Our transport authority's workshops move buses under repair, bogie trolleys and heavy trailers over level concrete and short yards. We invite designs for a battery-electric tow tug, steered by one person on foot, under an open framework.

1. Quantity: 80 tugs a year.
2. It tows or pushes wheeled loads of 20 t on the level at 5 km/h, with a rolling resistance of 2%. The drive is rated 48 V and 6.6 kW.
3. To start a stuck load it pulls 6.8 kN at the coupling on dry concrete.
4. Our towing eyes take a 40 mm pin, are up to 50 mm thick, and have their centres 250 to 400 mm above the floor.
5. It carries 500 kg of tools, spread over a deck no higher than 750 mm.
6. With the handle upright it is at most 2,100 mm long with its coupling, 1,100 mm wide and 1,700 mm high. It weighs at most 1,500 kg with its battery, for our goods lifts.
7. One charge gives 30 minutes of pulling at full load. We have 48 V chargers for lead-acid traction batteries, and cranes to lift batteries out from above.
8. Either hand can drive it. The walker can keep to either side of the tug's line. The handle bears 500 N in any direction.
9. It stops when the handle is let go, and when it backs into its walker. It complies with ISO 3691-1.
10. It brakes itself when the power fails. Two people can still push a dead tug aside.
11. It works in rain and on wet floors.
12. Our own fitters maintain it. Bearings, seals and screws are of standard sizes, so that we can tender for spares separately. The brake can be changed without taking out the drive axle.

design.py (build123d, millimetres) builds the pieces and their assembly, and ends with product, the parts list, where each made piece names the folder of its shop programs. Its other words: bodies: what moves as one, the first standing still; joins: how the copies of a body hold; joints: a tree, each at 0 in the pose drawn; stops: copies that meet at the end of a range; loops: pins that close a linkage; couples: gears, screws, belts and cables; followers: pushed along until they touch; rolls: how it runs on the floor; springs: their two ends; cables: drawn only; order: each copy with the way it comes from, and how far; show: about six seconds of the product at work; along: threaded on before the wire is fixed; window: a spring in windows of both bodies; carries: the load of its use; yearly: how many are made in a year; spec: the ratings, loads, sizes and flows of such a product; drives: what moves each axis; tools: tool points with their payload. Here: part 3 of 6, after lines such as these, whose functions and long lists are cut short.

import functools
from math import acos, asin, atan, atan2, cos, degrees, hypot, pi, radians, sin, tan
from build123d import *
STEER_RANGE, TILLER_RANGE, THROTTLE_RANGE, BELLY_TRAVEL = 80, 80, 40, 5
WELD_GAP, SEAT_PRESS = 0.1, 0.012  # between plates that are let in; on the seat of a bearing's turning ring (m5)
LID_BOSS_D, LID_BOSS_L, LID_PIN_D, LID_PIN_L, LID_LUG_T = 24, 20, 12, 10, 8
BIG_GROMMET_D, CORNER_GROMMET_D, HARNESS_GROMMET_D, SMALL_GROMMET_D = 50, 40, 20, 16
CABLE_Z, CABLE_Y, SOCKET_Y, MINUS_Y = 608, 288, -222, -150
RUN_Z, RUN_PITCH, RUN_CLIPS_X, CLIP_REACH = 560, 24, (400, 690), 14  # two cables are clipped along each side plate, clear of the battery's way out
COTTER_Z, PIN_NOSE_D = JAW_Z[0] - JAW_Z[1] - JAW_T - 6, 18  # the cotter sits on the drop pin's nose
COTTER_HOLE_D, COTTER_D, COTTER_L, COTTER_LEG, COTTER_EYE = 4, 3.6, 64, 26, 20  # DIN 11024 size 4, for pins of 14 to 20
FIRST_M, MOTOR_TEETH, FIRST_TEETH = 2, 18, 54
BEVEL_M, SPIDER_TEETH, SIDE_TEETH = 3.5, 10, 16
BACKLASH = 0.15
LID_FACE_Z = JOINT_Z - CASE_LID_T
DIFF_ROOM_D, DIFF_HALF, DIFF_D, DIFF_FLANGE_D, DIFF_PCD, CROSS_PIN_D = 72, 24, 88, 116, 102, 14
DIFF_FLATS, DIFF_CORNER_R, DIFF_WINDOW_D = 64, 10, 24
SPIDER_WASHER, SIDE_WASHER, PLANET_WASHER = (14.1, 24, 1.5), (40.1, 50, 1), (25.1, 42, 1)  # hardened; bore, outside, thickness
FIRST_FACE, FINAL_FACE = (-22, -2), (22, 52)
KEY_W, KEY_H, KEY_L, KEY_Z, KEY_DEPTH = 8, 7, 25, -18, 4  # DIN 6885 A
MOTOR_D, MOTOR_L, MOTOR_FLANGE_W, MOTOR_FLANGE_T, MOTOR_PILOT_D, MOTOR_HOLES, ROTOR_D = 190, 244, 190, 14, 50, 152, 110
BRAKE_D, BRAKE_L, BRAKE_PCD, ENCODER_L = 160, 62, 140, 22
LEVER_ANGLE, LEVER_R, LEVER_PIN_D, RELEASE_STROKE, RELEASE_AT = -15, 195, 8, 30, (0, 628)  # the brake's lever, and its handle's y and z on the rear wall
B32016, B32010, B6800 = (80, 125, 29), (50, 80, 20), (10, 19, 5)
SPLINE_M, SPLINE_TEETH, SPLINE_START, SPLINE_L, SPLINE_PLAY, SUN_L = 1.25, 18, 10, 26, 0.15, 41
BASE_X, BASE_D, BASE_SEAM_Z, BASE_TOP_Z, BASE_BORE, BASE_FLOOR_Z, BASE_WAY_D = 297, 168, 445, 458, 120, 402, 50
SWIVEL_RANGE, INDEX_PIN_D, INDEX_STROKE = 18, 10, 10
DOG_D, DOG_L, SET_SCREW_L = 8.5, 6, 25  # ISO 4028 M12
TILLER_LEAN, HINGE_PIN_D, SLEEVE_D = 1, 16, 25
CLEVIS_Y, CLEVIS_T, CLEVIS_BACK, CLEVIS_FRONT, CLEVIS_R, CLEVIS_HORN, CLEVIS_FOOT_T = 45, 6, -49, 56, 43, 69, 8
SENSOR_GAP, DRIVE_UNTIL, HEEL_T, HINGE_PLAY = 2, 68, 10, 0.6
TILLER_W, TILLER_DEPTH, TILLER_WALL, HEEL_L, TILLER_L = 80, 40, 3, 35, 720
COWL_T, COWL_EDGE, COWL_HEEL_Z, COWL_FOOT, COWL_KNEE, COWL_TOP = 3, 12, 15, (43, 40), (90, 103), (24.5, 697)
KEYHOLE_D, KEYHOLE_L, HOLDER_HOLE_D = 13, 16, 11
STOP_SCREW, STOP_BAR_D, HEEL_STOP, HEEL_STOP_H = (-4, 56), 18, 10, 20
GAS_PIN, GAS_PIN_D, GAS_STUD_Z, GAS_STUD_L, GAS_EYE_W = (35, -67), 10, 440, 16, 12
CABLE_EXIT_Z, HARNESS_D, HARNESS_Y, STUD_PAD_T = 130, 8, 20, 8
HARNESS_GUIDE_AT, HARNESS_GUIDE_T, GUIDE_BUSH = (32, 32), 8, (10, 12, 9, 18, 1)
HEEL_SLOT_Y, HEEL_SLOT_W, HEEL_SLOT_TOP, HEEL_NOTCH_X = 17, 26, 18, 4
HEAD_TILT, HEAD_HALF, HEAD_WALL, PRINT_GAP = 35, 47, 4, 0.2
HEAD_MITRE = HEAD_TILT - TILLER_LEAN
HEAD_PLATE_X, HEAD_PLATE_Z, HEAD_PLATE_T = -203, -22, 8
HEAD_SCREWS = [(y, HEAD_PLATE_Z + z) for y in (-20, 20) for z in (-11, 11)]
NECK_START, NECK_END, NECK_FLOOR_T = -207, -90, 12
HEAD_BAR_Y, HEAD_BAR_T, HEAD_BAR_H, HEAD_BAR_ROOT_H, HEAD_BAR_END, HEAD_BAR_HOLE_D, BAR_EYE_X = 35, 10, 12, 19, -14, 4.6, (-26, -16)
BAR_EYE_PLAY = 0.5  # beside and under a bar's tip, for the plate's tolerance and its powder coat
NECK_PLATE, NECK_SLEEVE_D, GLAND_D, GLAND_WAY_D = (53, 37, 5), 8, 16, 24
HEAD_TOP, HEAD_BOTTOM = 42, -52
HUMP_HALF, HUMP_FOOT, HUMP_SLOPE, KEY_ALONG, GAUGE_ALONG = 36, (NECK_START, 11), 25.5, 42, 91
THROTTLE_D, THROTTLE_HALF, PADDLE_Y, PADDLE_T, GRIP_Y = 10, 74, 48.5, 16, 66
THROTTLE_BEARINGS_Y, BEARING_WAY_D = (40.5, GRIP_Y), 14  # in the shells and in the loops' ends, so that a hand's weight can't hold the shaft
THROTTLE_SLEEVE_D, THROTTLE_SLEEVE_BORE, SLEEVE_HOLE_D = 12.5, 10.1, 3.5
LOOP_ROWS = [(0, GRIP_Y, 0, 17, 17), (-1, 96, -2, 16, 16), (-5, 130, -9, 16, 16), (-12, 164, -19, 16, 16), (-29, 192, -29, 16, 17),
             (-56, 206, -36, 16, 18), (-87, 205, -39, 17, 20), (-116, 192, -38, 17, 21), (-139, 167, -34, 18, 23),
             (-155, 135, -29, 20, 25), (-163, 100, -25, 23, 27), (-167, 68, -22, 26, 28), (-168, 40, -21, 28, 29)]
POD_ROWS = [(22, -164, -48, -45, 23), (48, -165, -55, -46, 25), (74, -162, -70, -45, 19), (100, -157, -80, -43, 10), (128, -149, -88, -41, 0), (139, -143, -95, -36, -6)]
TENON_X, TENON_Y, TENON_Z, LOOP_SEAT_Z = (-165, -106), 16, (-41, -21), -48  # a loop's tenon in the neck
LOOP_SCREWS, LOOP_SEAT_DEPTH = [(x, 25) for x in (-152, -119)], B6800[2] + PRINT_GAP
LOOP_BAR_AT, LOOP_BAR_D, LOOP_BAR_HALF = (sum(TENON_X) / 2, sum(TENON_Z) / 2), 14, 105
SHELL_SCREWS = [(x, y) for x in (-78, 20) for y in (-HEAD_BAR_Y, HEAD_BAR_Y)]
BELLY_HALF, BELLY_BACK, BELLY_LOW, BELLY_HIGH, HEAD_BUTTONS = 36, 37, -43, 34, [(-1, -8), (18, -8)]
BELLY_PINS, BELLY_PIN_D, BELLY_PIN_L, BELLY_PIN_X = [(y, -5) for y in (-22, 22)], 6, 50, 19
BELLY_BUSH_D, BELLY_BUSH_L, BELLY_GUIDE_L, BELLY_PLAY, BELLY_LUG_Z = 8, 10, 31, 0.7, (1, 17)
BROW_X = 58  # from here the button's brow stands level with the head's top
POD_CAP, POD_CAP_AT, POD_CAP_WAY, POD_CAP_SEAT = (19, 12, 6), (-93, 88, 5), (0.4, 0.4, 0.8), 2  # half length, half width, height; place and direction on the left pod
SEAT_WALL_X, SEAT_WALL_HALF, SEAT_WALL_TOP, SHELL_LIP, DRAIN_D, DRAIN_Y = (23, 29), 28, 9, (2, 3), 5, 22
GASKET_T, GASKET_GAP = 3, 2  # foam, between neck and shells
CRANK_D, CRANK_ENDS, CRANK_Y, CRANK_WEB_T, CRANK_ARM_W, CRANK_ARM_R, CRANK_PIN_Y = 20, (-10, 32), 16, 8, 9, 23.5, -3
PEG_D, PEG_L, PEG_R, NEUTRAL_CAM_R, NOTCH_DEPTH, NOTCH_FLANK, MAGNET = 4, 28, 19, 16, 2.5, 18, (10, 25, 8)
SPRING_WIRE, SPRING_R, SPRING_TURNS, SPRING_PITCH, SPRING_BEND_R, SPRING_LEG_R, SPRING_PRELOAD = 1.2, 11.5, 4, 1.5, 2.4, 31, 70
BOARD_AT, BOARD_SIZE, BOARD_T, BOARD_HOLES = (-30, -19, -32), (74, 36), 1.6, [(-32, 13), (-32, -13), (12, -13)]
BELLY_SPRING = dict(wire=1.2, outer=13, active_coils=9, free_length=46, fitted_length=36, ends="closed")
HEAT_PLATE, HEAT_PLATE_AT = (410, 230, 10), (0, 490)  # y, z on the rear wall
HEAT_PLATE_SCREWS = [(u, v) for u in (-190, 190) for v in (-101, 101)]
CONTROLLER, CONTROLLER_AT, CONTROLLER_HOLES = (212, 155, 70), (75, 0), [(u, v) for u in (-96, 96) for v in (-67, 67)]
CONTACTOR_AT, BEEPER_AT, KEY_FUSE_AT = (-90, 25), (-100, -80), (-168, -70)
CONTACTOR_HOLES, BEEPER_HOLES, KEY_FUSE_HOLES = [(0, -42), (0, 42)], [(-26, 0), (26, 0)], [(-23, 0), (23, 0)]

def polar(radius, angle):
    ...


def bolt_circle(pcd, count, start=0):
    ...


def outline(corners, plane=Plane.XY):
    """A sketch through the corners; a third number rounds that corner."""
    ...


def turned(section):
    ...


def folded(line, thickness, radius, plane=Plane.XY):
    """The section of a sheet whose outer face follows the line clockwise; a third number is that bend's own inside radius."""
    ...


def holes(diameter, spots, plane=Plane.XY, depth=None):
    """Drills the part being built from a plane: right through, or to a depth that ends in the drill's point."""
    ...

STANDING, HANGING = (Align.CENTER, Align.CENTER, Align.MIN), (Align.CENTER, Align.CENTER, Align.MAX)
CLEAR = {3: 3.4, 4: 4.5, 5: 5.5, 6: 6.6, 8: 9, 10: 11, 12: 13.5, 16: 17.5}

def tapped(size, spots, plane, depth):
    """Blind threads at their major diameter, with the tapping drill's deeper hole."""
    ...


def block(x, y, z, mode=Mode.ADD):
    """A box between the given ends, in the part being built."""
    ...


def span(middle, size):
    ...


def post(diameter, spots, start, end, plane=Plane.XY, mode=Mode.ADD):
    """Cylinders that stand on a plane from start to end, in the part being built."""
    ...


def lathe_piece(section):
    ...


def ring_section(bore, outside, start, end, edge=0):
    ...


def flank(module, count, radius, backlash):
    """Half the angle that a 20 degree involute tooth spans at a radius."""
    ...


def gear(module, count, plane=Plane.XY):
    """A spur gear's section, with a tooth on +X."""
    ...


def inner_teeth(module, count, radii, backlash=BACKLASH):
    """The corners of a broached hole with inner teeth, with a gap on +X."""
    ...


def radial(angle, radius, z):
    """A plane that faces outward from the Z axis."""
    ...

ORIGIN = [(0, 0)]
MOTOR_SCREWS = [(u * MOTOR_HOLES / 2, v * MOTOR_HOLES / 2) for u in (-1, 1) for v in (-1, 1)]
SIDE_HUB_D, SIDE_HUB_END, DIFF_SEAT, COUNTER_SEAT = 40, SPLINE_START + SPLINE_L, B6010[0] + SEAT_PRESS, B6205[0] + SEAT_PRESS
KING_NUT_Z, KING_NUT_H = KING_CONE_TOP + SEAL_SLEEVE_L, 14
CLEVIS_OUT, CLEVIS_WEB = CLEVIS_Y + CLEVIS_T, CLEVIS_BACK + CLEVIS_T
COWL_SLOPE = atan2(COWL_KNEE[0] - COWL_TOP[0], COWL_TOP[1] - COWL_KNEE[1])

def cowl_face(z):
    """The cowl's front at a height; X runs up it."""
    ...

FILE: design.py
def make_tiller_tube():
    end = Plane((0, 0, TILLER_L), z_dir=(sin(radians(HEAD_MITRE)), 0, cos(radians(HEAD_MITRE))))
    with BuildPart() as tube:
        with BuildSketch(Plane.XY.offset(-HEEL_L)):
            RectangleRounded(TILLER_DEPTH, TILLER_W, 2 * TILLER_WALL)
            RectangleRounded(TILLER_DEPTH - 2 * TILLER_WALL, TILLER_W - 2 * TILLER_WALL, TILLER_WALL, mode=Mode.SUBTRACT)
        extrude(amount=TILLER_L + HEEL_L + 20)
        split(bisect_by=end, keep=Keep.BOTTOM)
        holes(SLEEVE_D, ORIGIN, Plane.XZ)
        holes(STOP_BAR_D + 0.25, [STOP_SCREW], Plane.XZ)
        post(HARNESS_GROMMET_D, [(HARNESS_Y, CABLE_EXIT_Z)], 0, TILLER_DEPTH, Plane.YZ, Mode.SUBTRACT)
        with BuildSketch(Plane.YZ), Locations((HEEL_SLOT_Y, -HEEL_L)):
            SlotOverall(2 * (HEEL_L + HEEL_SLOT_TOP), HEEL_SLOT_W, rotation=90)
        extrude(amount=TILLER_DEPTH, mode=Mode.SUBTRACT)
    return tube.part


def make_harness_guide():
    """Stands on the tube's face, with a plastic bush in which the harness slides."""
    x, half = HARNESS_GUIDE_AT[0], 11
    with BuildPart() as guide:
        extrude(outline([(TILLER_DEPTH / 2, -half), (x + half, -half, half - 1), (x + half, half, half - 1), (TILLER_DEPTH / 2, half)]), HARNESS_GUIDE_T / 2, both=True)
        holes(GUIDE_BUSH[1], [(x, 0)])
    return guide.part


CAM_R = hypot(TILLER_DEPTH / 2, HEEL_L)


def make_heel_plate():
    """Fills the tube's end where it lands on the heel stop; its notch clears the harness and drains the tube."""
    with BuildPart() as plate:
        with BuildSketch():
            RectangleRounded(*(side - 2 * (TILLER_WALL + WELD_GAP) for side in (TILLER_DEPTH, TILLER_W)), TILLER_WALL)
            with Locations((HEEL_NOTCH_X, HEEL_SLOT_Y)):
                RectangleRounded(TILLER_DEPTH, HEEL_SLOT_W, 5, align=(Align.MIN, Align.CENTER), mode=Mode.SUBTRACT)
        extrude(amount=HEEL_T)
    return plate.part


def make_sensor_cam():
    """With the heel's corner it covers the sensor from about 20 to 73 degrees; upright and fully down the sensor sees air, and the brake is set."""
    foot, tip = (TILLER_DEPTH / 2, -HEEL_L), polar(CAM_R, DRIVE_UNTIL - 90)
    with BuildPart() as cam:
        with BuildSketch(Plane.XZ):
            with BuildLine():
                RadiusArc(foot, tip, -CAM_R)
                Polyline(tip, (TILLER_DEPTH / 2, 0), foot)
            make_face()
        extrude(amount=HEEL_T / 2, both=True)
    return cam.part


def make_stud_pad():
    """Inside the cowl; the gas spring pushes its stud into the notch."""
    with BuildPart() as pad:
        with BuildSketch():
            with Locations((7, 0)):
                RectangleRounded(34, TILLER_W - 10, 3)
            with Locations((-10, 0)):
                SlotCenterToCenter(20, 14.2, mode=Mode.SUBTRACT)
        extrude(amount=STUD_PAD_T)
    return pad.part


def make_tiller_cowl():
    half, drop = TILLER_W / 2 + COWL_T, (COWL_TOP[0] - COWL_EDGE) * tan(COWL_SLOPE)
    face = cowl_face(COWL_KNEE[1])
    across = Plane(face.origin, x_dir=face.z_dir, z_dir=face.x_dir)
    knee, top = (Vector(face.origin + face.x_dir * along) for along in (0, (COWL_TOP[1] - COWL_KNEE[1]) / cos(COWL_SLOPE)))
    square = lambda point: (point.X - 7 * cos(COWL_SLOPE), point.Z - 7 * sin(COWL_SLOPE))  # the ends are square through the bends
    beyond = lambda point: (point.X + cos(COWL_SLOPE), point.Z + sin(COWL_SLOPE))
    with BuildPart() as cowl:
        extrude(folded([(-100, half), (0, half), (0, -half), (-100, -half)], COWL_T, 3, across.offset(-100)), 800)
        extrude(outline([(COWL_EDGE, COWL_HEEL_Z), (COWL_FOOT[0], COWL_HEEL_Z), COWL_FOOT, square(knee), beyond(knee), beyond(top), square(top), (COWL_EDGE, COWL_TOP[1] - drop)], Plane.XZ),
                half, both=True, mode=Mode.INTERSECT)
        with BuildSketch(cowl_face(GAS_STUD_Z)):  # a keyhole for the gas spring's stud
            SlotCenterPoint((-KEYHOLE_L / 2, 0), (0, 0), CLEAR[6])
            with Locations((-KEYHOLE_L, 0)):
                Circle(KEYHOLE_D / 2)
        extrude(amount=-COWL_T, mode=Mode.SUBTRACT)
        post(HOLDER_HOLE_D, [(0, -22), (0, 22)], -COWL_T, 0, cowl_face(600), Mode.SUBTRACT)  # for a document holder
    return cowl.part


BUSH_D, BUSH_L, BUSH_FLANGE_T = 20, 20, 2
SLEEVE_HALF, PIN_GRIP = CLEVIS_Y - BUSH_FLANGE_T - HINGE_PLAY, 2 * CLEVIS_OUT + HINGE_PLAY
HINGE_SLEEVE = ring_section(BUSH_D, SLEEVE_D, -SLEEVE_HALF, SLEEVE_HALF, 0.5)


def headed_pin_section(diameter, head, groove, width):
    """A pin through both sides of the clevis, with a groove for its circlip."""
    shank, end = diameter - 0.04, PIN_GRIP
    return [(0, -4), (head, -4, 1), (head, 0), (shank, 0), (shank, end), (groove, end), (groove, end + width), (shank, end + width), (shank, end + width + 3, 1), (0, end + width + 3)]


HINGE_PIN, SPRING_PIN = headed_pin_section(HINGE_PIN_D, 22, 12, 1.35), headed_pin_section(GAS_PIN_D, 13, 8, 1.1)
SPRING_SLEEVE = ring_section(GAS_PIN_D + 0.2, 14, 0, CLEVIS_Y - GAS_EYE_W / 2 - HINGE_PLAY, 0.3)


def make_hinge_sleeve():
    return lathe_piece(HINGE_SLEEVE)


def make_hinge_pin():
    return lathe_piece(HINGE_PIN)


def make_spring_pin():
    return lathe_piece(SPRING_PIN)


def make_spring_sleeve():
    return lathe_piece(SPRING_SLEEVE)


STOP_BAR = [(0, -TILLER_W / 2), (STOP_BAR_D, -TILLER_W / 2, 1), (STOP_BAR_D, TILLER_W / 2, 1), (0, TILLER_W / 2)]


def make_stop_bar():
    with BuildPart() as bar:
        revolve(turned(STOP_BAR), Axis.Z)
        for end in (1, -1):
            tapped(10, ORIGIN, Plane((0, 0, end * TILLER_W / 2), z_dir=(0, 0, end)), 20)
    return bar.part

HEAD_PLATE_H, NECK_FLOOR_X = 48, HEAD_PLATE_X + HEAD_PLATE_T


def make_head_plate():
    with BuildPart() as plate:
        with BuildSketch(Plane.YZ), Locations((0, HEAD_PLATE_Z)):
            RectangleRounded(TILLER_W, HEAD_PLATE_H, 2)
        extrude(amount=HEAD_PLATE_T)
        holes(6, HEAD_SCREWS, Plane.YZ)
        holes(GLAND_D, [(0, HEAD_PLATE_Z)], Plane.YZ)  # M16 x 1.5
    return plate.part


def head_bar_side(play=0, lead=0):
    """Its top lies in the seam of the shells."""
    return [(NECK_FLOOR_X, play), (HEAD_BAR_END - 2 * lead, play), *[(HEAD_BAR_END, -lead), (HEAD_BAR_END, lead - HEAD_BAR_H)] * bool(lead), (HEAD_BAR_END - 2 * lead, -HEAD_BAR_H - play),
            (NECK_END - 10, -HEAD_BAR_H - play), (NECK_FLOOR_X, -HEAD_BAR_ROOT_H - play)]


def make_head_bar():
    """Two of them run from the head plate through the neck and carry the shells: the rear screws clamp them, and their tips lie in eyes of the upper shell."""
    with BuildPart() as bar:
        extrude(outline(head_bar_side(lead=1), Plane.XZ), HEAD_BAR_T / 2, both=True)
        holes(HEAD_BAR_HOLE_D, [(SHELL_SCREWS[0][0], 0)])
    return bar.part


def make_neck_plate():
    """Spreads the pull of the four screws over the neck's floor; steel sleeves take their preload."""
    with BuildPart() as plate:
        with BuildSketch(Plane.YZ), Locations((0, HEAD_PLATE_Z)):
            RectangleRounded(*NECK_PLATE[:2], 4)
        extrude(amount=NECK_PLATE[2])
        holes(CLEAR[6], HEAD_SCREWS, Plane.YZ)
        holes(GLAND_WAY_D, [(0, HEAD_PLATE_Z)], Plane.YZ)
    return plate.part


LOOP_BAR = [(0, -LOOP_BAR_HALF), (LOOP_BAR_D, -LOOP_BAR_HALF, 1), (LOOP_BAR_D, LOOP_BAR_HALF, 1), (0, LOOP_BAR_HALF)]


def make_loop_bar():
    """Runs through the neck into both loops, and stiffens their roots."""
    return lathe_piece(LOOP_BAR)


# ======== Tiller head ========


HUMP = Plane((HUMP_FOOT[0], 0, HUMP_FOOT[1]), x_dir=(cos(radians(HUMP_SLOPE)), 0, sin(radians(HUMP_SLOPE))), z_dir=(-sin(radians(HUMP_SLOPE)), 0, cos(radians(HUMP_SLOPE))))
HUMP_WALL, KEY_D, GAUGE_D, SCREW_SEAT_Z = 5, 19.3, 36.3, -20
SHELL_BACK, MAGNET_Y, SPRING_L = NECK_END + GASKET_GAP, CRANK_ENDS[0] - MAGNET[2] / 2, SPRING_TURNS * SPRING_PITCH
SPRINGS_Y = [CRANK_Y + side * (CRANK_WEB_T / 2 + SPRING_PITCH + SPRING_L / 2) for side in (-1, 1)]
BOARD_SCREWS = [(BOARD_AT[0] + x, BOARD_AT[1] + y) for x, y in BOARD_HOLES]
BOTH_LOOP_SCREWS = [(x, side * y) for side in (-1, 1) for x, y in LOOP_SCREWS]
SWITCH_AT, SWITCH_REACH, SWITCH_GAP = (SEAT_WALL_X[1], 17, -22), 14, 1  # the button meets its stop 1 before the switch meets its own
PLUNGER_D, NEUTRAL_BUSH_L, BELLY_STOP_X = 5, 9, BELLY_BACK - BELLY_TRAVEL
NEUTRAL_AT = (NOTCH_DEPTH - NEUTRAL_CAM_R - PLUNGER_D / 2 * (1 / cos(radians(NOTCH_FLANK)) - 1) - SWITCH_REACH, CRANK_Y, 0)  # its dome lies in the crank's notch
NEUTRAL_WALL_X = (NEUTRAL_AT[0] - 6, NEUTRAL_AT[0])


def hump_z(x, below=0):
    return HUMP_FOOT[1] + (x - HUMP_FOOT[0]) * tan(radians(HUMP_SLOPE)) - below / cos(radians(HUMP_SLOPE))


def rounded_slab(corners, half, radius, square_at=()):
    """A side outline made solid between two flat sides, with its edges rounded except at the given x."""
    with BuildPart() as slab:
        extrude(outline(corners, Plane.XZ), half, both=True)
        rim = [edge for edge in slab.edges() if abs(abs(edge.center().Y) - half) < 0.01]
        fillet([edge for edge in rim if not any(abs(edge.center().X - x) < 0.01 for x in square_at)], radius)
    return slab.part


def make_head_neck():
    inner = NECK_FLOOR_X + NECK_FLOOR_T
    body = [(NECK_START, HEAD_BOTTOM - 2), (-140, HEAD_BOTTOM - 5, 300), (NECK_END, HEAD_BOTTOM), (NECK_END, HEAD_TOP), (-119, HEAD_TOP - 3, 60), (NECK_START, HUMP_FOOT[1] - 3)]
    hump = [HUMP_FOOT, (NECK_END + 2, hump_z(NECK_END + 2), 12), (NECK_END + 10, -9, 8), (NECK_START, -9)]
    with BuildPart() as neck:
        add(rounded_slab(body, HEAD_HALF, 6, (NECK_START, NECK_END)))
        add(rounded_slab(hump, HUMP_HALF, 5, (NECK_START,)))
        block((NECK_END, 0), (-HEAD_HALF, HEAD_HALF), (HEAD_BOTTOM, HEAD_TOP + PRINT_GAP), Mode.SUBTRACT)  # the hump reaches over the upper shell
        extrude(outline([(inner, HEAD_BOTTOM + 6), (NECK_END, HEAD_BOTTOM + 6), (NECK_END, HEAD_TOP - 6), (-106, HEAD_TOP - 6), (inner, hump_z(inner, 13))], Plane.XZ),
                HUMP_HALF - 1, both=True, mode=Mode.SUBTRACT)
        extrude(outline([(inner, 0), (NECK_END - 4, 0), (NECK_END - 4, HEAD_TOP), (-99, hump_z(-99, HUMP_WALL)), (inner, hump_z(inner, HUMP_WALL))], Plane.XZ), HUMP_HALF - 12, both=True, mode=Mode.SUBTRACT)
        with BuildSketch(Plane.YZ.offset(NECK_START)), Locations((0, HEAD_PLATE_Z - 1.4)):
            RectangleRounded(TILLER_W + 0.6, HEAD_PLATE_H + 3.8, 2)
        extrude(amount=NECK_FLOOR_X - NECK_START, mode=Mode.SUBTRACT)
        post(NECK_SLEEVE_D + 0.3, HEAD_SCREWS, NECK_FLOOR_X, inner, Plane.YZ, Mode.SUBTRACT)
        post(GLAND_WAY_D, [(0, HEAD_PLATE_Z)], NECK_FLOOR_X, inner, Plane.YZ, Mode.SUBTRACT)
        post(KEY_D, [(KEY_ALONG, 0)], -HUMP_WALL - 1, 1, HUMP, Mode.SUBTRACT)
        post(GAUGE_D, [(GAUGE_ALONG, 0)], -HUMP_WALL - 1, 1, HUMP, Mode.SUBTRACT)
        for side in (-1, 1):  # ways for the head bars and their welds, and the seats and mortises of the loops
            extrude(outline(head_bar_side(0.3), Plane.XZ.offset(side * HEAD_BAR_Y)), HEAD_BAR_T / 2 + 0.3, both=True, mode=Mode.SUBTRACT)
            block((NECK_FLOOR_X, NECK_FLOOR_X + 4), (side * (HEAD_BAR_Y - HEAD_BAR_T / 2 - 4), side * (TILLER_W / 2 + 0.3)), (-HEAD_BAR_ROOT_H - 4, 2.5), Mode.SUBTRACT)
            block(TENON_X, (side * TENON_Y, side * HUMP_HALF), (HEAD_BOTTOM + 5, TENON_Z[0] - 0.1))
            block((TENON_X[0] - 0.3, TENON_X[1] + 0.3), (side * TENON_Y, side * HEAD_HALF), (TENON_Z[0] - 0.1, TENON_Z[1] + PRINT_GAP), Mode.SUBTRACT)
        post(4.6, BOTH_LOOP_SCREWS, LOOP_SEAT_Z, TENON_Z[0], mode=Mode.SUBTRACT)
        post(8.4, BOTH_LOOP_SCREWS, HEAD_BOTTOM - 6, LOOP_SEAT_Z, mode=Mode.SUBTRACT)
        post(DRAIN_D, [(inner + DRAIN_D / 2 + 0.5, 0)], HEAD_BOTTOM - 6, HEAD_BOTTOM + 6, mode=Mode.SUBTRACT)  # at the lowest corner
    return neck.part


def make_neck_gasket():
    size = (2 * HEAD_HALF, HEAD_TOP - HEAD_BOTTOM)
    with BuildPart() as gasket:
        with BuildSketch(Plane.YZ), Locations((0, (HEAD_TOP + HEAD_BOTTOM) / 2)):
            RectangleRounded(*size, 6)
            RectangleRounded(*(side - 2 * HEAD_WALL for side in size), 3, mode=Mode.SUBTRACT)
        extrude(amount=GASKET_T)
    return gasket.part


@functools.cache
def head_shell():
    """Both shells as one hollow body."""
    inner = HEAD_HALF - HEAD_WALL
    side = [(SHELL_BACK, HEAD_BOTTOM), (50, HEAD_BOTTOM, 14), (71, -8, 70), (64, HEAD_TOP, 12), (SHELL_BACK, HEAD_TOP)]
    with BuildPart() as shell:
        add(rounded_slab(side, HEAD_HALF, 6, (SHELL_BACK,)))
        with BuildSketch(Plane.YZ.offset(NECK_END)), Locations((0, (HEAD_TOP + HEAD_BOTTOM) / 2)):
            RectangleRounded(2 * inner, HEAD_TOP - HEAD_BOTTOM - 2 * HEAD_WALL, 3)
        extrude(amount=SEAT_WALL_X[0] - NECK_END, mode=Mode.SUBTRACT)  # a closed wall keeps the button's pocket from the electrics
        pocket = span(0, 2 * (BELLY_HALF + BELLY_PLAY))
        block((SEAT_WALL_X[1], 90), pocket, (BELLY_LOW - BELLY_PLAY, BELLY_HIGH + BELLY_PLAY), Mode.SUBTRACT)
        block((BROW_X - BELLY_TRAVEL - BELLY_PLAY, 90), pocket, (0, HEAD_TOP), Mode.SUBTRACT)
        block((SEAT_WALL_X[1], BELLY_BACK + 4), (-inner + 2, inner - 2), (0, BELLY_LUG_Z[1] + BELLY_PLAY), Mode.SUBTRACT)  # the button's lugs run here
        post(11, SHELL_SCREWS, HEAD_BOTTOM + 1, HEAD_TOP - 1)
        for x, y in SHELL_SCREWS:
            block((x - 1.5, x + 1.5), (y, inner * y / abs(y)), (HEAD_BOTTOM + 3, HEAD_TOP - 3))
            if x < 0:  # the rear bosses clamp the head bars
                block(span(x, 12), (y * 0.7, inner * y / abs(y)), (-HEAD_BAR_H, 0), Mode.SUBTRACT)
        for side in (-1, 1):  # the shells close round the throttle's bearings
            start, end = THROTTLE_BEARINGS_Y[0] - 0.15, THROTTLE_BEARINGS_Y[0] + B6800[2] + 0.15
            block((-13, 13), (side * (start - 2), side * (inner + 1)), (HEAD_BOTTOM + 3, HEAD_TOP - 3))
            post(B6800[1] + PRINT_GAP, ORIGIN, -side * start, -side * end, Plane.XZ, Mode.SUBTRACT)
        holes(BEARING_WAY_D, ORIGIN, Plane.XZ)
    return shell.part


def shell_lips(play, mode):
    """The lower shell's lips, or with play the upper shell's rebates, in the part being built: along both sides, and across the seat wall."""
    width, height = SHELL_LIP
    for side in (-1, 1):
        for ends in ((SHELL_BACK + GASKET_T - play, -13 + play), (13 - play, SEAT_WALL_X[0] + width + play)):
            block(ends, (side * (HEAD_HALF - HEAD_WALL - play), side * (HEAD_HALF - HEAD_WALL + width + play)), (0, height + play), mode)
        block((SEAT_WALL_X[0] - play, SEAT_WALL_X[0] + width + play), (side * SEAT_WALL_HALF, side * (HEAD_HALF - HEAD_WALL)), (0, height + play), mode)
    across = span(0, 2 * (SEAT_WALL_HALF + play))
    block((SEAT_WALL_X[0] - play, SEAT_WALL_X[1] + play), across, (0, SEAT_WALL_TOP + play), mode)
    block((SEAT_WALL_X[0] - play, SEAT_WALL_X[0] + width + play), across, (0, SEAT_WALL_TOP + height + play), mode)


def make_lower_shell():
    floor = HEAD_BOTTOM + 1
    with BuildPart() as shell:
        add(head_shell())
        split(bisect_by=Plane.XY, keep=Keep.BOTTOM)
        shell_lips(0, Mode.ADD)
        block((SEAT_WALL_X[1], BELLY_STOP_X), (-HEAD_HALF + 1, HEAD_HALF - 1), (HEAD_BOTTOM + 3, BELLY_LOW + 5))  # the button's inner stop
        post(12, BELLY_PINS, BELLY_PIN_X - 2, BELLY_STOP_X, Plane.YZ)
        post(BELLY_PIN_D + PRINT_GAP, BELLY_PINS, BELLY_PIN_X, BELLY_STOP_X, Plane.YZ, Mode.SUBTRACT)  # the pins are glued in, with the button as their jig
        post(9.4, ORIGIN, SEAT_WALL_X[1], SEAT_WALL_X[1] + 8, Plane.YZ)
        block(NEUTRAL_WALL_X, span(CRANK_Y, 24), (floor, 10))
        block(NEUTRAL_WALL_X, (CRANK_Y, HEAD_HALF - 1), (HEAD_BOTTOM + 3, -HEAD_BAR_H - 1))
        for side, y in zip((-1, 1), SPRINGS_Y):  # they keep the springs' coils on the crank
            block(span(0, 12), span(y + side * (SPRING_L + SPRING_WIRE + 4) / 2, 3), (floor, -CRANK_D / 2 - 0.6))
        post(7, BOARD_SCREWS, floor, BOARD_AT[2])
        post(2.3, BOARD_SCREWS, HEAD_BOTTOM + 2, BOARD_AT[2], mode=Mode.SUBTRACT)
        post(4.6, SHELL_SCREWS, HEAD_BOTTOM, SHELL_LIP[1], mode=Mode.SUBTRACT)
        post(8.4, SHELL_SCREWS, HEAD_BOTTOM, SCREW_SEAT_Z, mode=Mode.SUBTRACT)
        post(12.3, [SWITCH_AT[1:]], *SEAT_WALL_X, Plane.YZ, Mode.SUBTRACT)
        post(12.3, [NEUTRAL_AT[1:]], *NEUTRAL_WALL_X, Plane.YZ, Mode.SUBTRACT)
        post(DRAIN_D, [(SEAT_WALL_X[1] + DRAIN_D / 2 + 1, side * DRAIN_Y) for side in (-1, 1)], HEAD_BOTTOM, BELLY_LOW + 5, mode=Mode.SUBTRACT)  # the pocket drains here
    return shell.part


def make_upper_shell():
    roof, rib, fin_z, half = HEAD_TOP - 1, span(CRANK_Y, CRANK_WEB_T - 1), CRANK_ARM_R + 1.5, PEG_D / 2
    apex = -(CRANK_ARM_W / 2 + 0.02) / sin(radians(THROTTLE_RANGE))
    reach, rise = polar(3 * CRANK_ARM_R, 90 - THROTTLE_RANGE)
    with BuildPart() as shell:
        add(head_shell())
        split(bisect_by=Plane.XY, keep=Keep.TOP)
        block((NEUTRAL_WALL_X[0], SEAT_WALL_X[0]), rib, (SEAT_WALL_TOP + SHELL_LIP[1], roof))
        block(span(0, 2 * (SEAT_WALL_X[0] - PRINT_GAP)), rib, (6, roof))
        with BuildSketch(Plane.XZ.offset(-rib[1])):  # the crank's arm swings in this rib, and stops on it both ways
            add(outline([(0, apex), (reach, apex + rise), (-reach, apex + rise)]))
            Circle(CRANK_ARM_R + 1, mode=Mode.INTERSECT)
            Circle(NEUTRAL_CAM_R + 1)
        extrude(amount=CRANK_WEB_T - 1, mode=Mode.SUBTRACT)
        extrude(outline([(0.4 * half, fin_z), (half, fin_z + 2), (half, roof), (-half, roof), (-half, fin_z + 2), (-0.4 * half, fin_z)], Plane.XZ.offset(-CRANK_Y)),
                PEG_L / 2, both=True)  # the fin on which the springs' legs are preloaded
        for side in (-1, 1):  # eyes for the head bars' tips
            block(BAR_EYE_X, (side * (HEAD_BAR_Y - 9), side * (HEAD_HALF - HEAD_WALL - PRINT_GAP)), (-HEAD_BAR_H - 5, 4))
            block(BAR_EYE_X, (side * (HEAD_BAR_Y - 3.5), side * (HEAD_HALF - 1)), (4, roof - 2))
            block(BAR_EYE_X, span(side * HEAD_BAR_Y, HEAD_BAR_T + 2 * BAR_EYE_PLAY), (-HEAD_BAR_H - BAR_EYE_PLAY, 0), Mode.SUBTRACT)
        block((SEAT_WALL_X[1], BELLY_STOP_X), (-HEAD_HALF + 1, HEAD_HALF - 1), (BELLY_HIGH - 5, roof - 2))  # the button's inner stop
        shell_lips(PRINT_GAP, Mode.SUBTRACT)
        post(3.4, SHELL_SCREWS, 0, 26, mode=Mode.SUBTRACT)
        post(12.3, HEAD_BUTTONS, HEAD_TOP - HEAD_WALL, HEAD_TOP, mode=Mode.SUBTRACT)
        post(17, HEAD_BUTTONS, 0, HEAD_TOP - HEAD_WALL, mode=Mode.SUBTRACT)
    return shell.part


BELLY_SEAT_X = SEAT_WALL_X[1] + BELLY_SPRING["fitted_length"]
BELLY_REAR = Plane((BELLY_BACK, 0, 0), x_dir=(0, -1, 0), z_dir=(-1, 0, 0))


def make_belly_button():
    side = [(BELLY_BACK, BELLY_LOW), (64, BELLY_LOW, 5), (83, -6, 70), (74, HEAD_TOP, 5), (BELLY_BACK, HEAD_TOP)]
    with BuildPart() as button:
        add(rounded_slab(side, BELLY_HALF, 3, (BELLY_BACK,)))
        block((BELLY_BACK, BROW_X), (-BELLY_HALF, BELLY_HALF), (BELLY_HIGH, HEAD_TOP), Mode.SUBTRACT)
        block((BELLY_BACK, BELLY_BACK + 4), (-BELLY_HALF - 4, BELLY_HALF + 4), BELLY_LUG_Z)
        post(15, ORIGIN, BELLY_BACK, BELLY_SEAT_X, Plane.YZ, Mode.SUBTRACT)
        post(10, [SWITCH_AT[1:]], BELLY_BACK, SWITCH_AT[0] + SWITCH_REACH + SWITCH_GAP, Plane.YZ, Mode.SUBTRACT)
        holes(BELLY_BUSH_D, BELLY_PINS, BELLY_REAR, BELLY_GUIDE_L + 0.6)
        holes(CLEAR[BELLY_PIN_D], BELLY_PINS, BELLY_REAR, BELLY_PIN_X + BELLY_PIN_L - BELLY_STOP_X + 1)
    return button.part


def loop_sections():
    points = [Vector(*row[:3]) for row in LOOP_ROWS]
    ways = [Vector(0, 1, 0), *(b - a for a, b in zip(points, points[2:])), Vector(0, -1, 0)]
    sections = []
    for point, way, row in zip(points, ways, LOOP_ROWS):
        with BuildSketch(Plane(point, x_dir=way.cross(Vector(0, 0, 1)), z_dir=way)) as section:
            RectangleRounded(2 * row[3], 2 * row[4], 0.92 * row[3])
        sections.append(section.sketch)
    return sections


def pod_sections():
    sections = []
    for y, x0, x1, z0, z1 in POD_ROWS:
        with BuildSketch(Plane.XZ.offset(-y)) as section, Locations(((x0 + x1) / 2, (z0 + z1) / 2)):
            RectangleRounded(x1 - x0, z1 - z0, 0.36 * (z1 - z0))
        sections.append(section.sketch)
    return sections


def pod_plane(side):
    """The floor of the dish in which a pod's cap sits."""
    (x, y, z), way = POD_CAP_AT, Vector(POD_CAP_WAY[0], side * POD_CAP_WAY[1], POD_CAP_WAY[2])
    return Plane((x, side * y, z), x_dir=Vector(0, 1, 0).cross(way), z_dir=way)


def oval(plane, grow=0):
    with BuildSketch(plane) as shape:
        Ellipse(POD_CAP[0] + grow, POD_CAP[1] + grow)
    return shape.sketch


def make_pod_cap():
    height = POD_CAP[2]
    with BuildPart() as cap:
        extrude(oval(Plane.XY), -POD_CAP_SEAT)
        loft([oval(Plane.XY.offset(rise * height), -shrink) for rise, shrink in ((0, 0), (0.5, 1.2), (0.85, 4), (1, 8))])
    return cap.part


@functools.cache
def make_left_loop():
    # A piece of its own with a tenon, since the whole head is wider than the printer
    with BuildPart() as loop:
        loft(loop_sections())
        loft(pod_sections())
        split(bisect_by=Plane.XZ.offset(-HEAD_HALF - PRINT_GAP), keep=Keep.BOTTOM)
        loft([oval(pod_plane(1), 1), oval(pod_plane(1).offset(12), 8)], mode=Mode.SUBTRACT)
        extrude(oval(pod_plane(1), PRINT_GAP), -POD_CAP_SEAT, mode=Mode.SUBTRACT)
        post(B6800[1], ORIGIN, -GRIP_Y, -GRIP_Y - LOOP_SEAT_DEPTH, Plane.XZ, Mode.SUBTRACT)
        post(BEARING_WAY_D, ORIGIN, -GRIP_Y, -THROTTLE_HALF - 4, Plane.XZ, Mode.SUBTRACT)
        block(TENON_X, (TENON_Y, HEAD_HALF + PRINT_GAP), TENON_Z)
        post(LOOP_BAR_D + 0.3, [LOOP_BAR_AT], -TENON_Y, -LOOP_BAR_HALF - 0.4, Plane.XZ, Mode.SUBTRACT)
        post(3.4, LOOP_SCREWS, *TENON_Z, mode=Mode.SUBTRACT)
    return loop.part


def make_right_loop():
    return mirror(make_left_loop(), Plane.XZ)


PADDLE_PIN_Y, PIN_SEAT_D, PIN_HOLE_D, PIN_HALF, PEG_HOLE_D = PADDLE_Y + PADDLE_T / 2, 3, 3.2, 10, PEG_D + 0.1


@functools.cache
def make_left_paddle():
    root = Plane.XZ.offset(-PADDLE_Y)
    plate = [(52, 39, 3), (-12, 40, 45), (-45, 14, 28), (-35, -25, 22), (-6, -30, 12), (18, -24, 10), (36, -42, 3), (44, -30, 3), (25, -6, 16), (28, 18, 16)]
    wings = [[(46, 37, 2), (16, 38, 2), (26, 23, 3)], [(35, -40, 2), (41, -30, 2), (29, -22, 2), (24, -28, 2)]]
    with BuildPart() as paddle:
        extrude(outline(plate, root), -PADDLE_T)
        chamfer(paddle.edges().group_by(Axis.Y)[-1], 2)
        for wing in wings:  # for the thumb
            extrude(outline([(x - 1, z - z / abs(z), r) for x, z, r in wing], root.offset(-4)), -PADDLE_T - 14)
        holes(THROTTLE_SLEEVE_D + PRINT_GAP, ORIGIN, Plane.XZ)
        holes(PIN_SEAT_D, [(0, PADDLE_PIN_Y)])
        for end in (-1, 1):  # room for the pin punch
            post(4.5, [(0, PADDLE_PIN_Y)], end * (PIN_HALF + 1), end * HEAD_TOP, mode=Mode.SUBTRACT)
    return paddle.part


def make_right_paddle():
    return mirror(make_left_paddle(), Plane.XZ)


THROTTLE_SEAT = THROTTLE_D - 0.01  # g6, so that the bearings slide along it
THROTTLE_SHAFT = [(0, -THROTTLE_HALF), (THROTTLE_SEAT, -THROTTLE_HALF, 1), (THROTTLE_SEAT, THROTTLE_HALF, 1), (0, THROTTLE_HALF)]
THROTTLE_PINS = (-PADDLE_PIN_Y, CRANK_PIN_Y, PADDLE_PIN_Y)


def make_throttle_shaft():
    with BuildPart() as shaft:
        revolve(turned(THROTTLE_SHAFT), Axis.Z)
        holes(PIN_SEAT_D, [(0, along) for along in THROTTLE_PINS], Plane.XZ)
    return shaft.part


THROTTLE_SLEEVE = ring_section(THROTTLE_SLEEVE_BORE, THROTTLE_SLEEVE_D, THROTTLE_BEARINGS_Y[0] + B6800[2], THROTTLE_BEARINGS_Y[1])


def make_throttle_sleeve():
    """Stands through a paddle from inner ring to inner ring, so that a push on the grip goes through the bearings into the shells and can't pinch the paddle."""
    with BuildPart() as sleeve:
        revolve(turned(THROTTLE_SLEEVE), Axis.Z)
        holes(SLEEVE_HOLE_D, [(0, PADDLE_PIN_Y)], Plane.XZ)
    return sleeve.part


def make_throttle_crank():
    """Its peg spreads the legs of both springs either way; the neutral switch is open only while its plunger lies in the notch."""
    apex, half = NOTCH_DEPTH - NEUTRAL_CAM_R, CRANK_ARM_W / 2
    along, across = polar(NEUTRAL_CAM_R, 90 + NOTCH_FLANK)
    with BuildPart() as crank:
        post(CRANK_D, ORIGIN, -CRANK_ENDS[1], -CRANK_ENDS[0], Plane.XZ)
        with BuildSketch(Plane.XZ.offset(-CRANK_Y)):
            Circle(NEUTRAL_CAM_R)
            add(outline([(half, 0), (half, CRANK_ARM_R, 2), (-half, CRANK_ARM_R, 2), (-half, 0)]))
            add(outline([(apex, 0), (apex + along, across), (apex + along, -across)]), mode=Mode.SUBTRACT)
        extrude(amount=CRANK_WEB_T / 2, both=True)
        holes(THROTTLE_D + 0.2, ORIGIN, Plane.XZ)
        holes(PEG_HOLE_D, [(0, PEG_R)], Plane.XZ)
        holes(PIN_HOLE_D, [(0, CRANK_PIN_Y)])
    return crank.part


def coil_spring(sizes):
    return lathe_piece(ring_section(sizes["outer"] - 2 * sizes["wire"], sizes["outer"], 0, sizes["fitted_length"]))


def make_belly_spring():
    return coil_spring(BELLY_SPRING)


SPRING_LEG_Y = (PEG_D + SPRING_WIRE) / 2
SPRING_KNEE = degrees(asin((SPRING_LEG_Y - SPRING_BEND_R) / (SPRING_R + SPRING_BEND_R)))
SPRING_LEG_START = polar(SPRING_R + SPRING_BEND_R, SPRING_KNEE)[0]


def make_throttle_spring():
    """Both legs press on the shell's fin and the crank's peg, so the neutral is preloaded; either of the two springs centres the throttle alone."""
    with BuildPart() as spring:
        revolve(turned(ring_section(2 * SPRING_R - SPRING_WIRE, 2 * SPRING_R + SPRING_WIRE, *span(0, SPRING_L + SPRING_WIRE))), Axis.Z)
        for side in (-1, 1):
            with BuildLine(Plane.XY.offset(side * SPRING_L / 2)) as leg:
                Line((SPRING_LEG_R, side * SPRING_LEG_Y), (SPRING_LEG_START, side * SPRING_LEG_Y))
                JernArc((SPRING_LEG_START, side * SPRING_LEG_Y), (-1, 0), SPRING_BEND_R, side * 75)
            with BuildSketch(Plane(leg.line @ 0, z_dir=leg.line % 0)):
                Circle(SPRING_WIRE / 2 - 0.005)
            sweep(path=leg.line)
    return spring.part


def make_head_board():
    with BuildPart() as board:
        Box(*BOARD_SIZE, BOARD_T, align=STANDING)
        holes(3.2, BOARD_HOLES)
    return board.part


def make_heat_plate():
    with BuildPart() as plate:
        with BuildSketch():
            RectangleRounded(*HEAT_PLATE[:2], 6)
        extrude(amount=HEAT_PLATE[2])
        holes(CLEAR[8], HEAT_PLATE_SCREWS)
        holes(6, PANEL_SCREWS)
    return plate.part


PANEL_SCREWS = [(at[0] + u, at[1] + v) for at, pattern in ((CONTROLLER_AT, CONTROLLER_HOLES), (CONTACTOR_AT, CONTACTOR_HOLES), (BEEPER_AT, BEEPER_HOLES),
                                                          (KEY_FUSE_AT, KEY_FUSE_HOLES)) for u, v in pattern]


# ======== Standard parts ========

CAP_HEAD, KEY_AF, HEX_AF = {4: 7, 6: 10, 8: 13, 10: 16, 12: 18}, {4: 3, 6: 5, 8: 6, 10: 8, 12: 10}, {12: 18, 16: 24}
WASHER = {8: (8.4, 16, 1.6), 12: (13, 24, 2.5), 16: (17, 30, 3)}


def socket(across, top, depth):
    with BuildSketch(Plane.XY.offset(top)) as hexagon:
        RegularPolygon(across / 2, 6, major_radius=False)
    extrude(hexagon.sketch, -depth, mode=Mode.SUBTRACT)


def shank(size, length):
    return [(0, -length), (size, -length, min(0.6, size / 8)), (size, 0)]


@functools.cache
def cap_screw(size, length):
    with BuildPart() as screw:
        revolve(turned([*shank(size, length), (CAP_HEAD[size], 0), (CAP_HEAD[size], size, size / 10), (0, size)]), Axis.Z)
        socket(KEY_AF[size], size, 0.55 * size)
    return screw.part


@functools.cache
def button_screw(size, length):
    head, top = size + 4.5, 0.55 * size
    with BuildPart() as screw:
        revolve(turned([*shank(size, length), (head, 0), (head, 0.15 * top), (0.9 * head, 0.4 * top), (0.8 * size, top), (0, top)]), Axis.Z)
        socket(size - 2, top, size / 3)
    return screw.part


@functools.cache
def countersunk_screw(size, length):
    with BuildPart() as screw:
        revolve(turned([*shank(size, length)[:2], (size, -0.62 * size), (2.24 * size, 0), (0, 0)]), Axis.Z)
        socket(0.6 * size, 0, 0.4 * size)
    return screw.part


@functools.cache
def pan_screw(size, length):
    with BuildPart() as screw:
        revolve(turned([*shank(size, length), (1.88 * size, 0), (1.88 * size, 0.4 * size), (1.1 * size, 0.8 * size), (0, 0.8 * size)]), Axis.Z)
        for x, y in ((0.5, 0.1), (0.1, 0.5)):
            block((-x * size, x * size), (-y * size, y * size), (0.35 * size, size), Mode.SUBTRACT)
    return screw.part


def make_set_screw():
    with BuildPart() as screw:
        revolve(turned([(0, -SET_SCREW_L), (DOG_D, -SET_SCREW_L, 0.4), (DOG_D, DOG_L - SET_SCREW_L), *shank(12, SET_SCREW_L - DOG_L)[1:], (0, 0)]), Axis.Z)
        socket(6, 0, 8)
    return screw.part


def hexagon(size, height):
    """The head of a bolt or the body of a nut, in the part being built."""
    with BuildSketch() as flats:
        RegularPolygon(HEX_AF[size] / 2, 6, major_radius=False)
    extrude(flats.sketch, height)
    revolve(turned([(HEX_AF[size], height), (2 * size, height), (2 * size, height - size / 6)]), Axis.Z, mode=Mode.SUBTRACT)


@functools.cache
def hex_bolt(size, length):
    with BuildPart() as bolt:
        hexagon(size, 0.625 * size)
        revolve(turned([*shank(size, length), (0, 0)]), Axis.Z)
    return bolt.part


def lock_nut(size, height):
    with BuildPart() as nut:
        hexagon(size, height)
        post(0.94 * HEX_AF[size], ORIGIN, height, height + 0.3 * size)
        holes(size, ORIGIN)
    return nut.part


def make_sensor_nut():
    with BuildPart() as nut:
        hexagon(12, 6)
        holes(12, ORIGIN)
    return nut.part


def ring(bore, outside, width):
    return lathe_piece(ring_section(bore, outside, 0, width))


def dowel(diameter, length):
    return lathe_piece([(0, 0), (diameter, 0, diameter / 10), (diameter, length, diameter / 10), (0, length)])


def circlip(bore, outside, thickness):
    with BuildPart() as clip:
        add(ring(bore, outside, thickness))
        block((-outside / 24, outside / 24), (-outside, 0), (0, thickness), Mode.SUBTRACT)
    return clip.part


def e_clip(groove, outside, thickness):
    with BuildPart() as clip:
        add(ring(groove, outside, thickness))
        block((0, outside), (-0.42 * groove, 0.42 * groove), (0, thickness), Mode.SUBTRACT)
    return clip.part


def o_ring(bore, cord):
    with BuildPart() as seal:
        Torus((bore + cord) / 2, cord / 2)
    return seal.part


def make_cotter():
    """Its straight leg passes through the drop pin, and the bent one springs over it."""
    eye, top, side = COTTER_EYE + COTTER_D, COTTER_L - COTTER_LEG - COTTER_D / 2, (PIN_NOSE_D + COTTER_D) / 2 + 0.1
    with BuildPart() as cotter:
        with BuildLine() as wire:
            FilletPolyline((0, -COTTER_LEG), (0, top), (eye, top), (eye, 20), (7, 11), (side, 2.1), (side, -2.1), (7, -11), (14, -24), radius=5)
        with BuildSketch(Plane.XZ.offset(COTTER_LEG)):
            Circle(COTTER_D / 2)
        sweep(path=wire.line)
    return cotter.part


def p_clip(cable):
    """Lies on z = 0, with its screw at the origin and the cable along X."""
    centre = [(CLIP_REACH, cable / 2 + 1.5)]
    with BuildPart() as clip:
        block((-6, 6), (-6, CLIP_REACH), (0, 1.5))
        post(cable + 3, centre, -6, 6, Plane.YZ)
        holes(cable, centre, Plane.YZ)
        holes(CLEAR[5], ORIGIN)
    return clip.part


def make_gland():
    with BuildPart() as gland:
        with BuildSketch():
            RegularPolygon(9.5, 6, major_radius=False)
        extrude(amount=3.5)
        revolve(turned([*shank(GLAND_D, 8), (15.2, 0), (15.2, 5.5), (21.2, 5.5), (21.2, 20), (15.2, 25), (0, 25)]), Axis.Z)
        holes(10.2, ORIGIN)
    return gland.part


def ball_bearing(size, track=0):
    """The inner ring, and the outer ring with its balls and shields; track is the depth of the race on the diameter, where it is drawn."""
    bore, outside, width = size
    land = bore + 0.32 * (outside - bore)
    race = lambda gap: [(land - track * deep + gap, along * width) for deep, along in ((0, 0.75), (1, 0.6), (1, 0.4), (0, 0.25)) if track]
    return (lathe_piece([(bore, 0), (bore, width), (land, width), *race(0), (land, 0)]),
            lathe_piece([(land + 0.06, 0), (outside, 0, 0.3), (outside, width, 0.3), (land + 0.06, width), *race(0.06)]))


def taper_bearing(size):
    """The cone with its rollers, back face on z = 0, and the cup."""
    bore, outside, width = size
    at = lambda across, along, gap=0: (bore + across * (outside - bore) + gap, along * width)
    return (lathe_piece([at(0, 0), at(0.42, 0), at(0.42, 0.12), at(0.86, 0.22), at(0.58, 0.92), at(0.18, 0.84), at(0.18, 0.98), at(0, 0.98)]),
            lathe_piece([at(0.86, 0.22, 0.06), at(1, 0.22), at(1, 1), at(0.548, 1, 0.06)]))


def lip_seal(bore, outside, width):
    return lathe_piece([(bore + 3, 0), (outside, 0), (outside, width, 0.8), (outside - 4, width), (outside - 4, 2), (bore + 6, 2), (bore + 4, width - 2), (bore, width - 4), (bore + 3, 2)])


def flanged_bush(bore, outside, length, flange, thickness):
    return lathe_piece([(bore, thickness), (flange, thickness), (flange, 0), (outside, 0), (outside, -length, 0.3), (bore, -length)])


def grommet(hole, plate, grips=None):
    bore, lip = grips or hole - 5, hole + 3
    return lathe_piece([(bore, -2.5), (lip, -2.5, 1), (lip, 0), (hole, 0), (hole, plate), (lip, plate), (lip, plate + 2.5, 1), (bore, plate + 2.5)])


def make_key():
    with BuildPart() as key:
        with BuildSketch():
            SlotOverall(KEY_L, KEY_W)
        extrude(amount=KEY_H)
    return key.part


def make_kingpin_nut():
    with BuildPart() as nut:
        revolve(turned([(B32010[0], 0), (61, 0), (70, 3), (70, KING_NUT_H, 1), (B32010[0], KING_NUT_H)]), Axis.Z)
        with PolarLocations(35, 4):
            Box(5, 6, 40, mode=Mode.SUBTRACT)
    return nut.part


def oil_plug(size, length):
    with BuildPart() as plug:
        revolve(turned([*shank(size, length), (size + 6, 0), (size + 6, 4, 0.8), (0, 4)]), Axis.Z)
        socket(size / 2, 4, 8)
    return plug.part


def make_breather():
    return lathe_piece([*shank(16, 14), (22, 0), (22, 6, 1), (12, 6), (12, 10), (22, 10), (22, 21, 3), (0, 21)])


INDEX_NOSE_L, INDEX_TIP = (BASE_D - BASE_BORE) / 2 - 2, (BASE_BORE - BASE_D) / 2 - INDEX_STROKE + 0.5


def make_index_plunger():
    return lathe_piece([(INDEX_PIN_D + 0.05, -INDEX_NOSE_L), (16, -INDEX_NOSE_L), (16, 0.5), (32, 0.5), (32, 6, 1), (14, 6), (14, 16, 1), (6.1, 16), (6.1, 0), (INDEX_PIN_D + 0.05, 0)])


def make_index_pin():
    with BuildPart() as pin:
        revolve(turned([(0, INDEX_TIP), (INDEX_PIN_D, INDEX_TIP, 0.8), (INDEX_PIN_D, -INDEX_STROKE), (6, -INDEX_STROKE), (6, 16), (8, 16), (8, 24), (0, 24)]), Axis.Z)
        with Locations(Location((-9, 0, 21), (0, 12, 0))):
            Torus(10, 1.3)
    return pin.part


def make_grease_nipple():
    return lathe_piece([*shank(6, 6), (8, 0), (8, 3), (4.5, 4), (4.5, 6), (6.5, 7.5), (6.5, 8.5), (4, 10.5), (0, 10.5)])


def make_lid_pin():
    with BuildPart() as screw:
        revolve(turned([*shank(10, 16), (LID_PIN_D, 0), (LID_PIN_D, LID_PIN_L), (18, LID_PIN_L), (18, LID_PIN_L + 9, 1), (0, LID_PIN_L + 9)]), Axis.Z)
        socket(6, LID_PIN_L + 9, 5)
    return screw.part


# ======== Bought units ========

def bevel_teeth(count, mate):
    """The teeth of a straight bevel gear whose pitch cone has its apex at the origin, and the height of their heel."""
    angle, cone, toe = atan(count / mate), BEVEL_M * hypot(count, mate) / 2, 0.68
    virtual = count / cos(angle)
    pitch = BEVEL_M * virtual / 2
    heel = lambda rise: ((pitch + rise) * cos(angle), cone * cos(angle) - rise * sin(angle))
    side = [(heel(rise)[0] / heel(rise)[1], flank(BEVEL_M, virtual, pitch + rise, 0.3) / cos(angle)) for rise in (-1.05 * BEVEL_M, -1, 0.6, 0.8 * BEVEL_M)]
    tooth = [(spread, -half) for spread, half in side] + side[::-1]
    (r0, z0), (r1, z1) = heel(-1.2 * BEVEL_M), heel(BEVEL_M)
    with BuildPart() as teeth:
        loft([outline([polar(spread * z, 360 * k / count + turn) for k in range(count) for spread, turn in tooth], Plane.XY.offset(z)) for z in (toe * z1 - 1, z0 + 1)], ruled=True)
        revolve(outline([(0, toe * z0), (toe * r0, toe * z0), (toe * r1, toe * z1), (r1, z1), (r0, z0), (0, z0)], Plane.XZ), Axis.Z, mode=Mode.INTERSECT)
    return teeth.part, z0

def make_side_gear():
    teeth, heel = bevel_teeth(SIDE_TEETH, SPIDER_TEETH)
    radii = [SPLINE_M * (SPLINE_TEETH / 2 + rise) for rise in (-0.9, -0.5, 0, 0.55, 1.1)]
    with BuildPart() as bevel:
        add(teeth)
        post(SIDE_WASHER[1], ORIGIN, heel, DIFF_HALF - SIDE_WASHER[2] - 0.1)
        post(SIDE_HUB_D - 0.06, ORIGIN, heel, SIDE_HUB_END)
        extrude(outline(inner_teeth(SPLINE_M, SPLINE_TEETH, radii, SPLINE_PLAY - BACKLASH)), SIDE_HUB_END, mode=Mode.SUBTRACT)
    return bevel.part


def make_spider_gear():
    teeth, heel = bevel_teeth(SPIDER_TEETH, SIDE_TEETH)
    with BuildPart() as bevel:
        add(teeth)
        post(SPIDER_WASHER[1], ORIGIN, heel, DIFF_FLATS / 2 - SPIDER_WASHER[2] - 0.1)  # its flat back runs on a washer
        holes(CROSS_PIN_D + 0.06, ORIGIN)
    return bevel.part


MOTOR_END = LID_FACE_Z - MOTOR_L
BRAKE_END, ROTOR_CORE = MOTOR_END - BRAKE_L, (MOTOR_END + 45, LID_FACE_Z - 45)
PHASE_Z, PHASE_R, TAIL_D, TAIL_FLAT = [LID_FACE_Z - 94, LID_FACE_Z - 64, LID_FACE_Z - 34], MOTOR_D / 2 + 36, 20, 8.5
BRAKE_SCREWS, ENCODER_SCREWS = bolt_circle(BRAKE_PCD, 3), bolt_circle(52, 2)
TAIL_KEY_Z = (MOTOR_END - 28, MOTOR_END - 6.1)  # DIN 6885, 6 x 6
LEVER_Z = BRAKE_END + 24


def make_motor():
    neck = LID_FACE_Z - MOTOR_FLANGE_T
    with BuildPart() as motor:
        with BuildSketch(Plane.XY.offset(neck)):
            RectangleRounded(MOTOR_FLANGE_W, MOTOR_FLANGE_W, 19)
        extrude(amount=MOTOR_FLANGE_T)
        post(MOTOR_PILOT_D - 0.04, ORIGIN, LID_FACE_Z, LID_FACE_Z + 10)
        post(MOTOR_D - 14, ORIGIN, MOTOR_END, neck)
        with Locations((0, 0, (MOTOR_END + neck) / 2)), PolarLocations(MOTOR_D / 2 - 5, 24):
            Box(10, 5, neck - MOTOR_END - 30)
        block((-22, 22), (-MOTOR_D / 2 - 16, 20 - MOTOR_D / 2), (PHASE_Z[0] - 45, neck))
        post(14, [(0, z) for z in PHASE_Z], MOTOR_D / 2, PHASE_R, Plane.XZ)
        post(ROTOR_D + 0.8, ORIGIN, ROTOR_CORE[0] - 3, ROTOR_CORE[1] + 3, mode=Mode.SUBTRACT)
        holes(25.06, ORIGIN)
        holes(CLEAR[10], MOTOR_SCREWS)
        post(8, BRAKE_SCREWS, MOTOR_END, MOTOR_END + 18, mode=Mode.SUBTRACT)
    return motor.part


def make_motor_rotor():
    face, tail = (FIRST_FACE[0] - 1, FIRST_FACE[1] + 1), BRAKE_END - ENCODER_L + 6
    with BuildPart() as rotor:
        revolve(turned([(0, tail), (TAIL_D, tail), (TAIL_D, MOTOR_END + 1), (25, MOTOR_END + 1), (25, ROTOR_CORE[0]), (ROTOR_D, ROTOR_CORE[0]), (ROTOR_D, ROTOR_CORE[1]),
                        (25, ROTOR_CORE[1]), (25, face[0]), (0, face[0])]), Axis.Z)
        extrude(gear(FIRST_M, MOTOR_TEETH, Plane.XY.offset(face[0])), face[1] - face[0], dir=(0, 0, 1))
        block((TAIL_FLAT, TAIL_D), (-TAIL_D, TAIL_D), (tail, BRAKE_END), Mode.SUBTRACT)
        block((0, TAIL_D / 2 + 2.5), (-3, 3), TAIL_KEY_Z)
    return rotor.part


def make_brake():
    """Friction plate, spacers, armature and the magnet body with its coil and springs."""
    with BuildPart() as brake:
        revolve(turned([(40, MOTOR_END), (BRAKE_D, MOTOR_END), (BRAKE_D, MOTOR_END - 6), (40, MOTOR_END - 6)]), Axis.Z)
        post(15, BRAKE_SCREWS, MOTOR_END - 6, MOTOR_END - 16.2)
        revolve(turned([(40, MOTOR_END - 16.2), (BRAKE_D, MOTOR_END - 16.2), (BRAKE_D, MOTOR_END - 25), (BRAKE_D - 4, MOTOR_END - 25), (BRAKE_D - 4, MOTOR_END - 26),
                        (BRAKE_D, MOTOR_END - 26), (BRAKE_D, BRAKE_END, 2), (40, BRAKE_END)]), Axis.Z)
        holes(CLEAR[8], BRAKE_SCREWS)
        post(4, ENCODER_SCREWS, BRAKE_END, BRAKE_END + 10, mode=Mode.SUBTRACT)
        for side in (-1, 1):
            post(LEVER_PIN_D + 0.1, ORIGIN, -8.1, 1, radial(LEVER_ANGLE + 90 * side, BRAKE_D / 2, LEVER_Z), Mode.SUBTRACT)
    return brake.part


def make_brake_lever():
    """A yoke on two pins, which draws the armature back against the springs."""
    inner, outer = BRAKE_D / 2 + 4, BRAKE_D / 2 + 9
    with BuildPart() as lever:
        revolve(turned(ring_section(2 * inner, 2 * outer, -6, 6)), Axis.Z)
        split(bisect_by=Plane.YZ.offset(-8), keep=Keep.TOP)
        for side in (-1, 1):
            post(LEVER_PIN_D, ORIGIN, side * (BRAKE_D / 2 - 8), side * (inner + 1), Plane.XZ)
        post(10, ORIGIN, inner + 1, LEVER_R + 8, Plane.YZ)
    return lever.part


RELEASE_L, RELEASE_REACH = 60, 44


def make_release_guide():
    low, high = 10 - RELEASE_L, 14 - RELEASE_L + RELEASE_STROKE
    return lathe_piece([(8.1, -RELEASE_L), (16, -RELEASE_L, 1), (16, 0), (24, 0), (24, 4, 1), (8.1, 4), (8.1, high), (12.1, high), (12.1, low), (8.1, low)])


def make_release_handle():
    low = 10 - RELEASE_L
    with BuildPart() as handle:
        revolve(turned([(0, low), (12, low), (12, low + 4), (8, low + 4), (8, RELEASE_REACH), (0, RELEASE_REACH)]), Axis.Z)
        post(16, [(0, RELEASE_REACH)], -42, 42, Plane.YZ)
    return handle.part


def make_cable_adjuster():
    return lathe_piece([(4.2, -14), (8, -14, 0.6), (8, 0), (13, 0), (13, 6, 0.6), (9, 6), (9, 16), (4.2, 16)])


def make_brake_disc():
    with BuildPart() as disc:
        post(122, ORIGIN, TAIL_KEY_Z[1] - 10, TAIL_KEY_Z[1])
        post(36, ORIGIN, *TAIL_KEY_Z)
        holes(TAIL_D + 0.02, ORIGIN)
        block((0, TAIL_D / 2 + 2.8), (-3.01, 3.01), TAIL_KEY_Z, Mode.SUBTRACT)
    return disc.part


def make_encoder():
    with BuildPart() as encoder:
        post(64, ORIGIN, BRAKE_END, BRAKE_END - 4)
        post(42, ORIGIN, BRAKE_END, BRAKE_END - ENCODER_L)
        post(TAIL_D + 2, ORIGIN, BRAKE_END, BRAKE_END - ENCODER_L + 3, mode=Mode.SUBTRACT)
        post(35, ORIGIN, BRAKE_END - 5.8, BRAKE_END - 14.2, mode=Mode.SUBTRACT)
        holes(CLEAR[4], ENCODER_SCREWS)
    return encoder.part


def make_encoder_ring():
    ends = (BRAKE_END - 14, BRAKE_END - 6)
    with BuildPart() as disc:
        revolve(turned(ring_section(TAIL_D + 0.02, 34, *ends)), Axis.Z)
        block((TAIL_FLAT + 0.01, TAIL_D / 2 + 1), (-6, 6), ends)
    return disc.part


BATTERY_POLES, FUSE_D, FUSE_H = [(190, SOCKET_Y + 10), (-190, 210)], 34, 26  # plus, minus
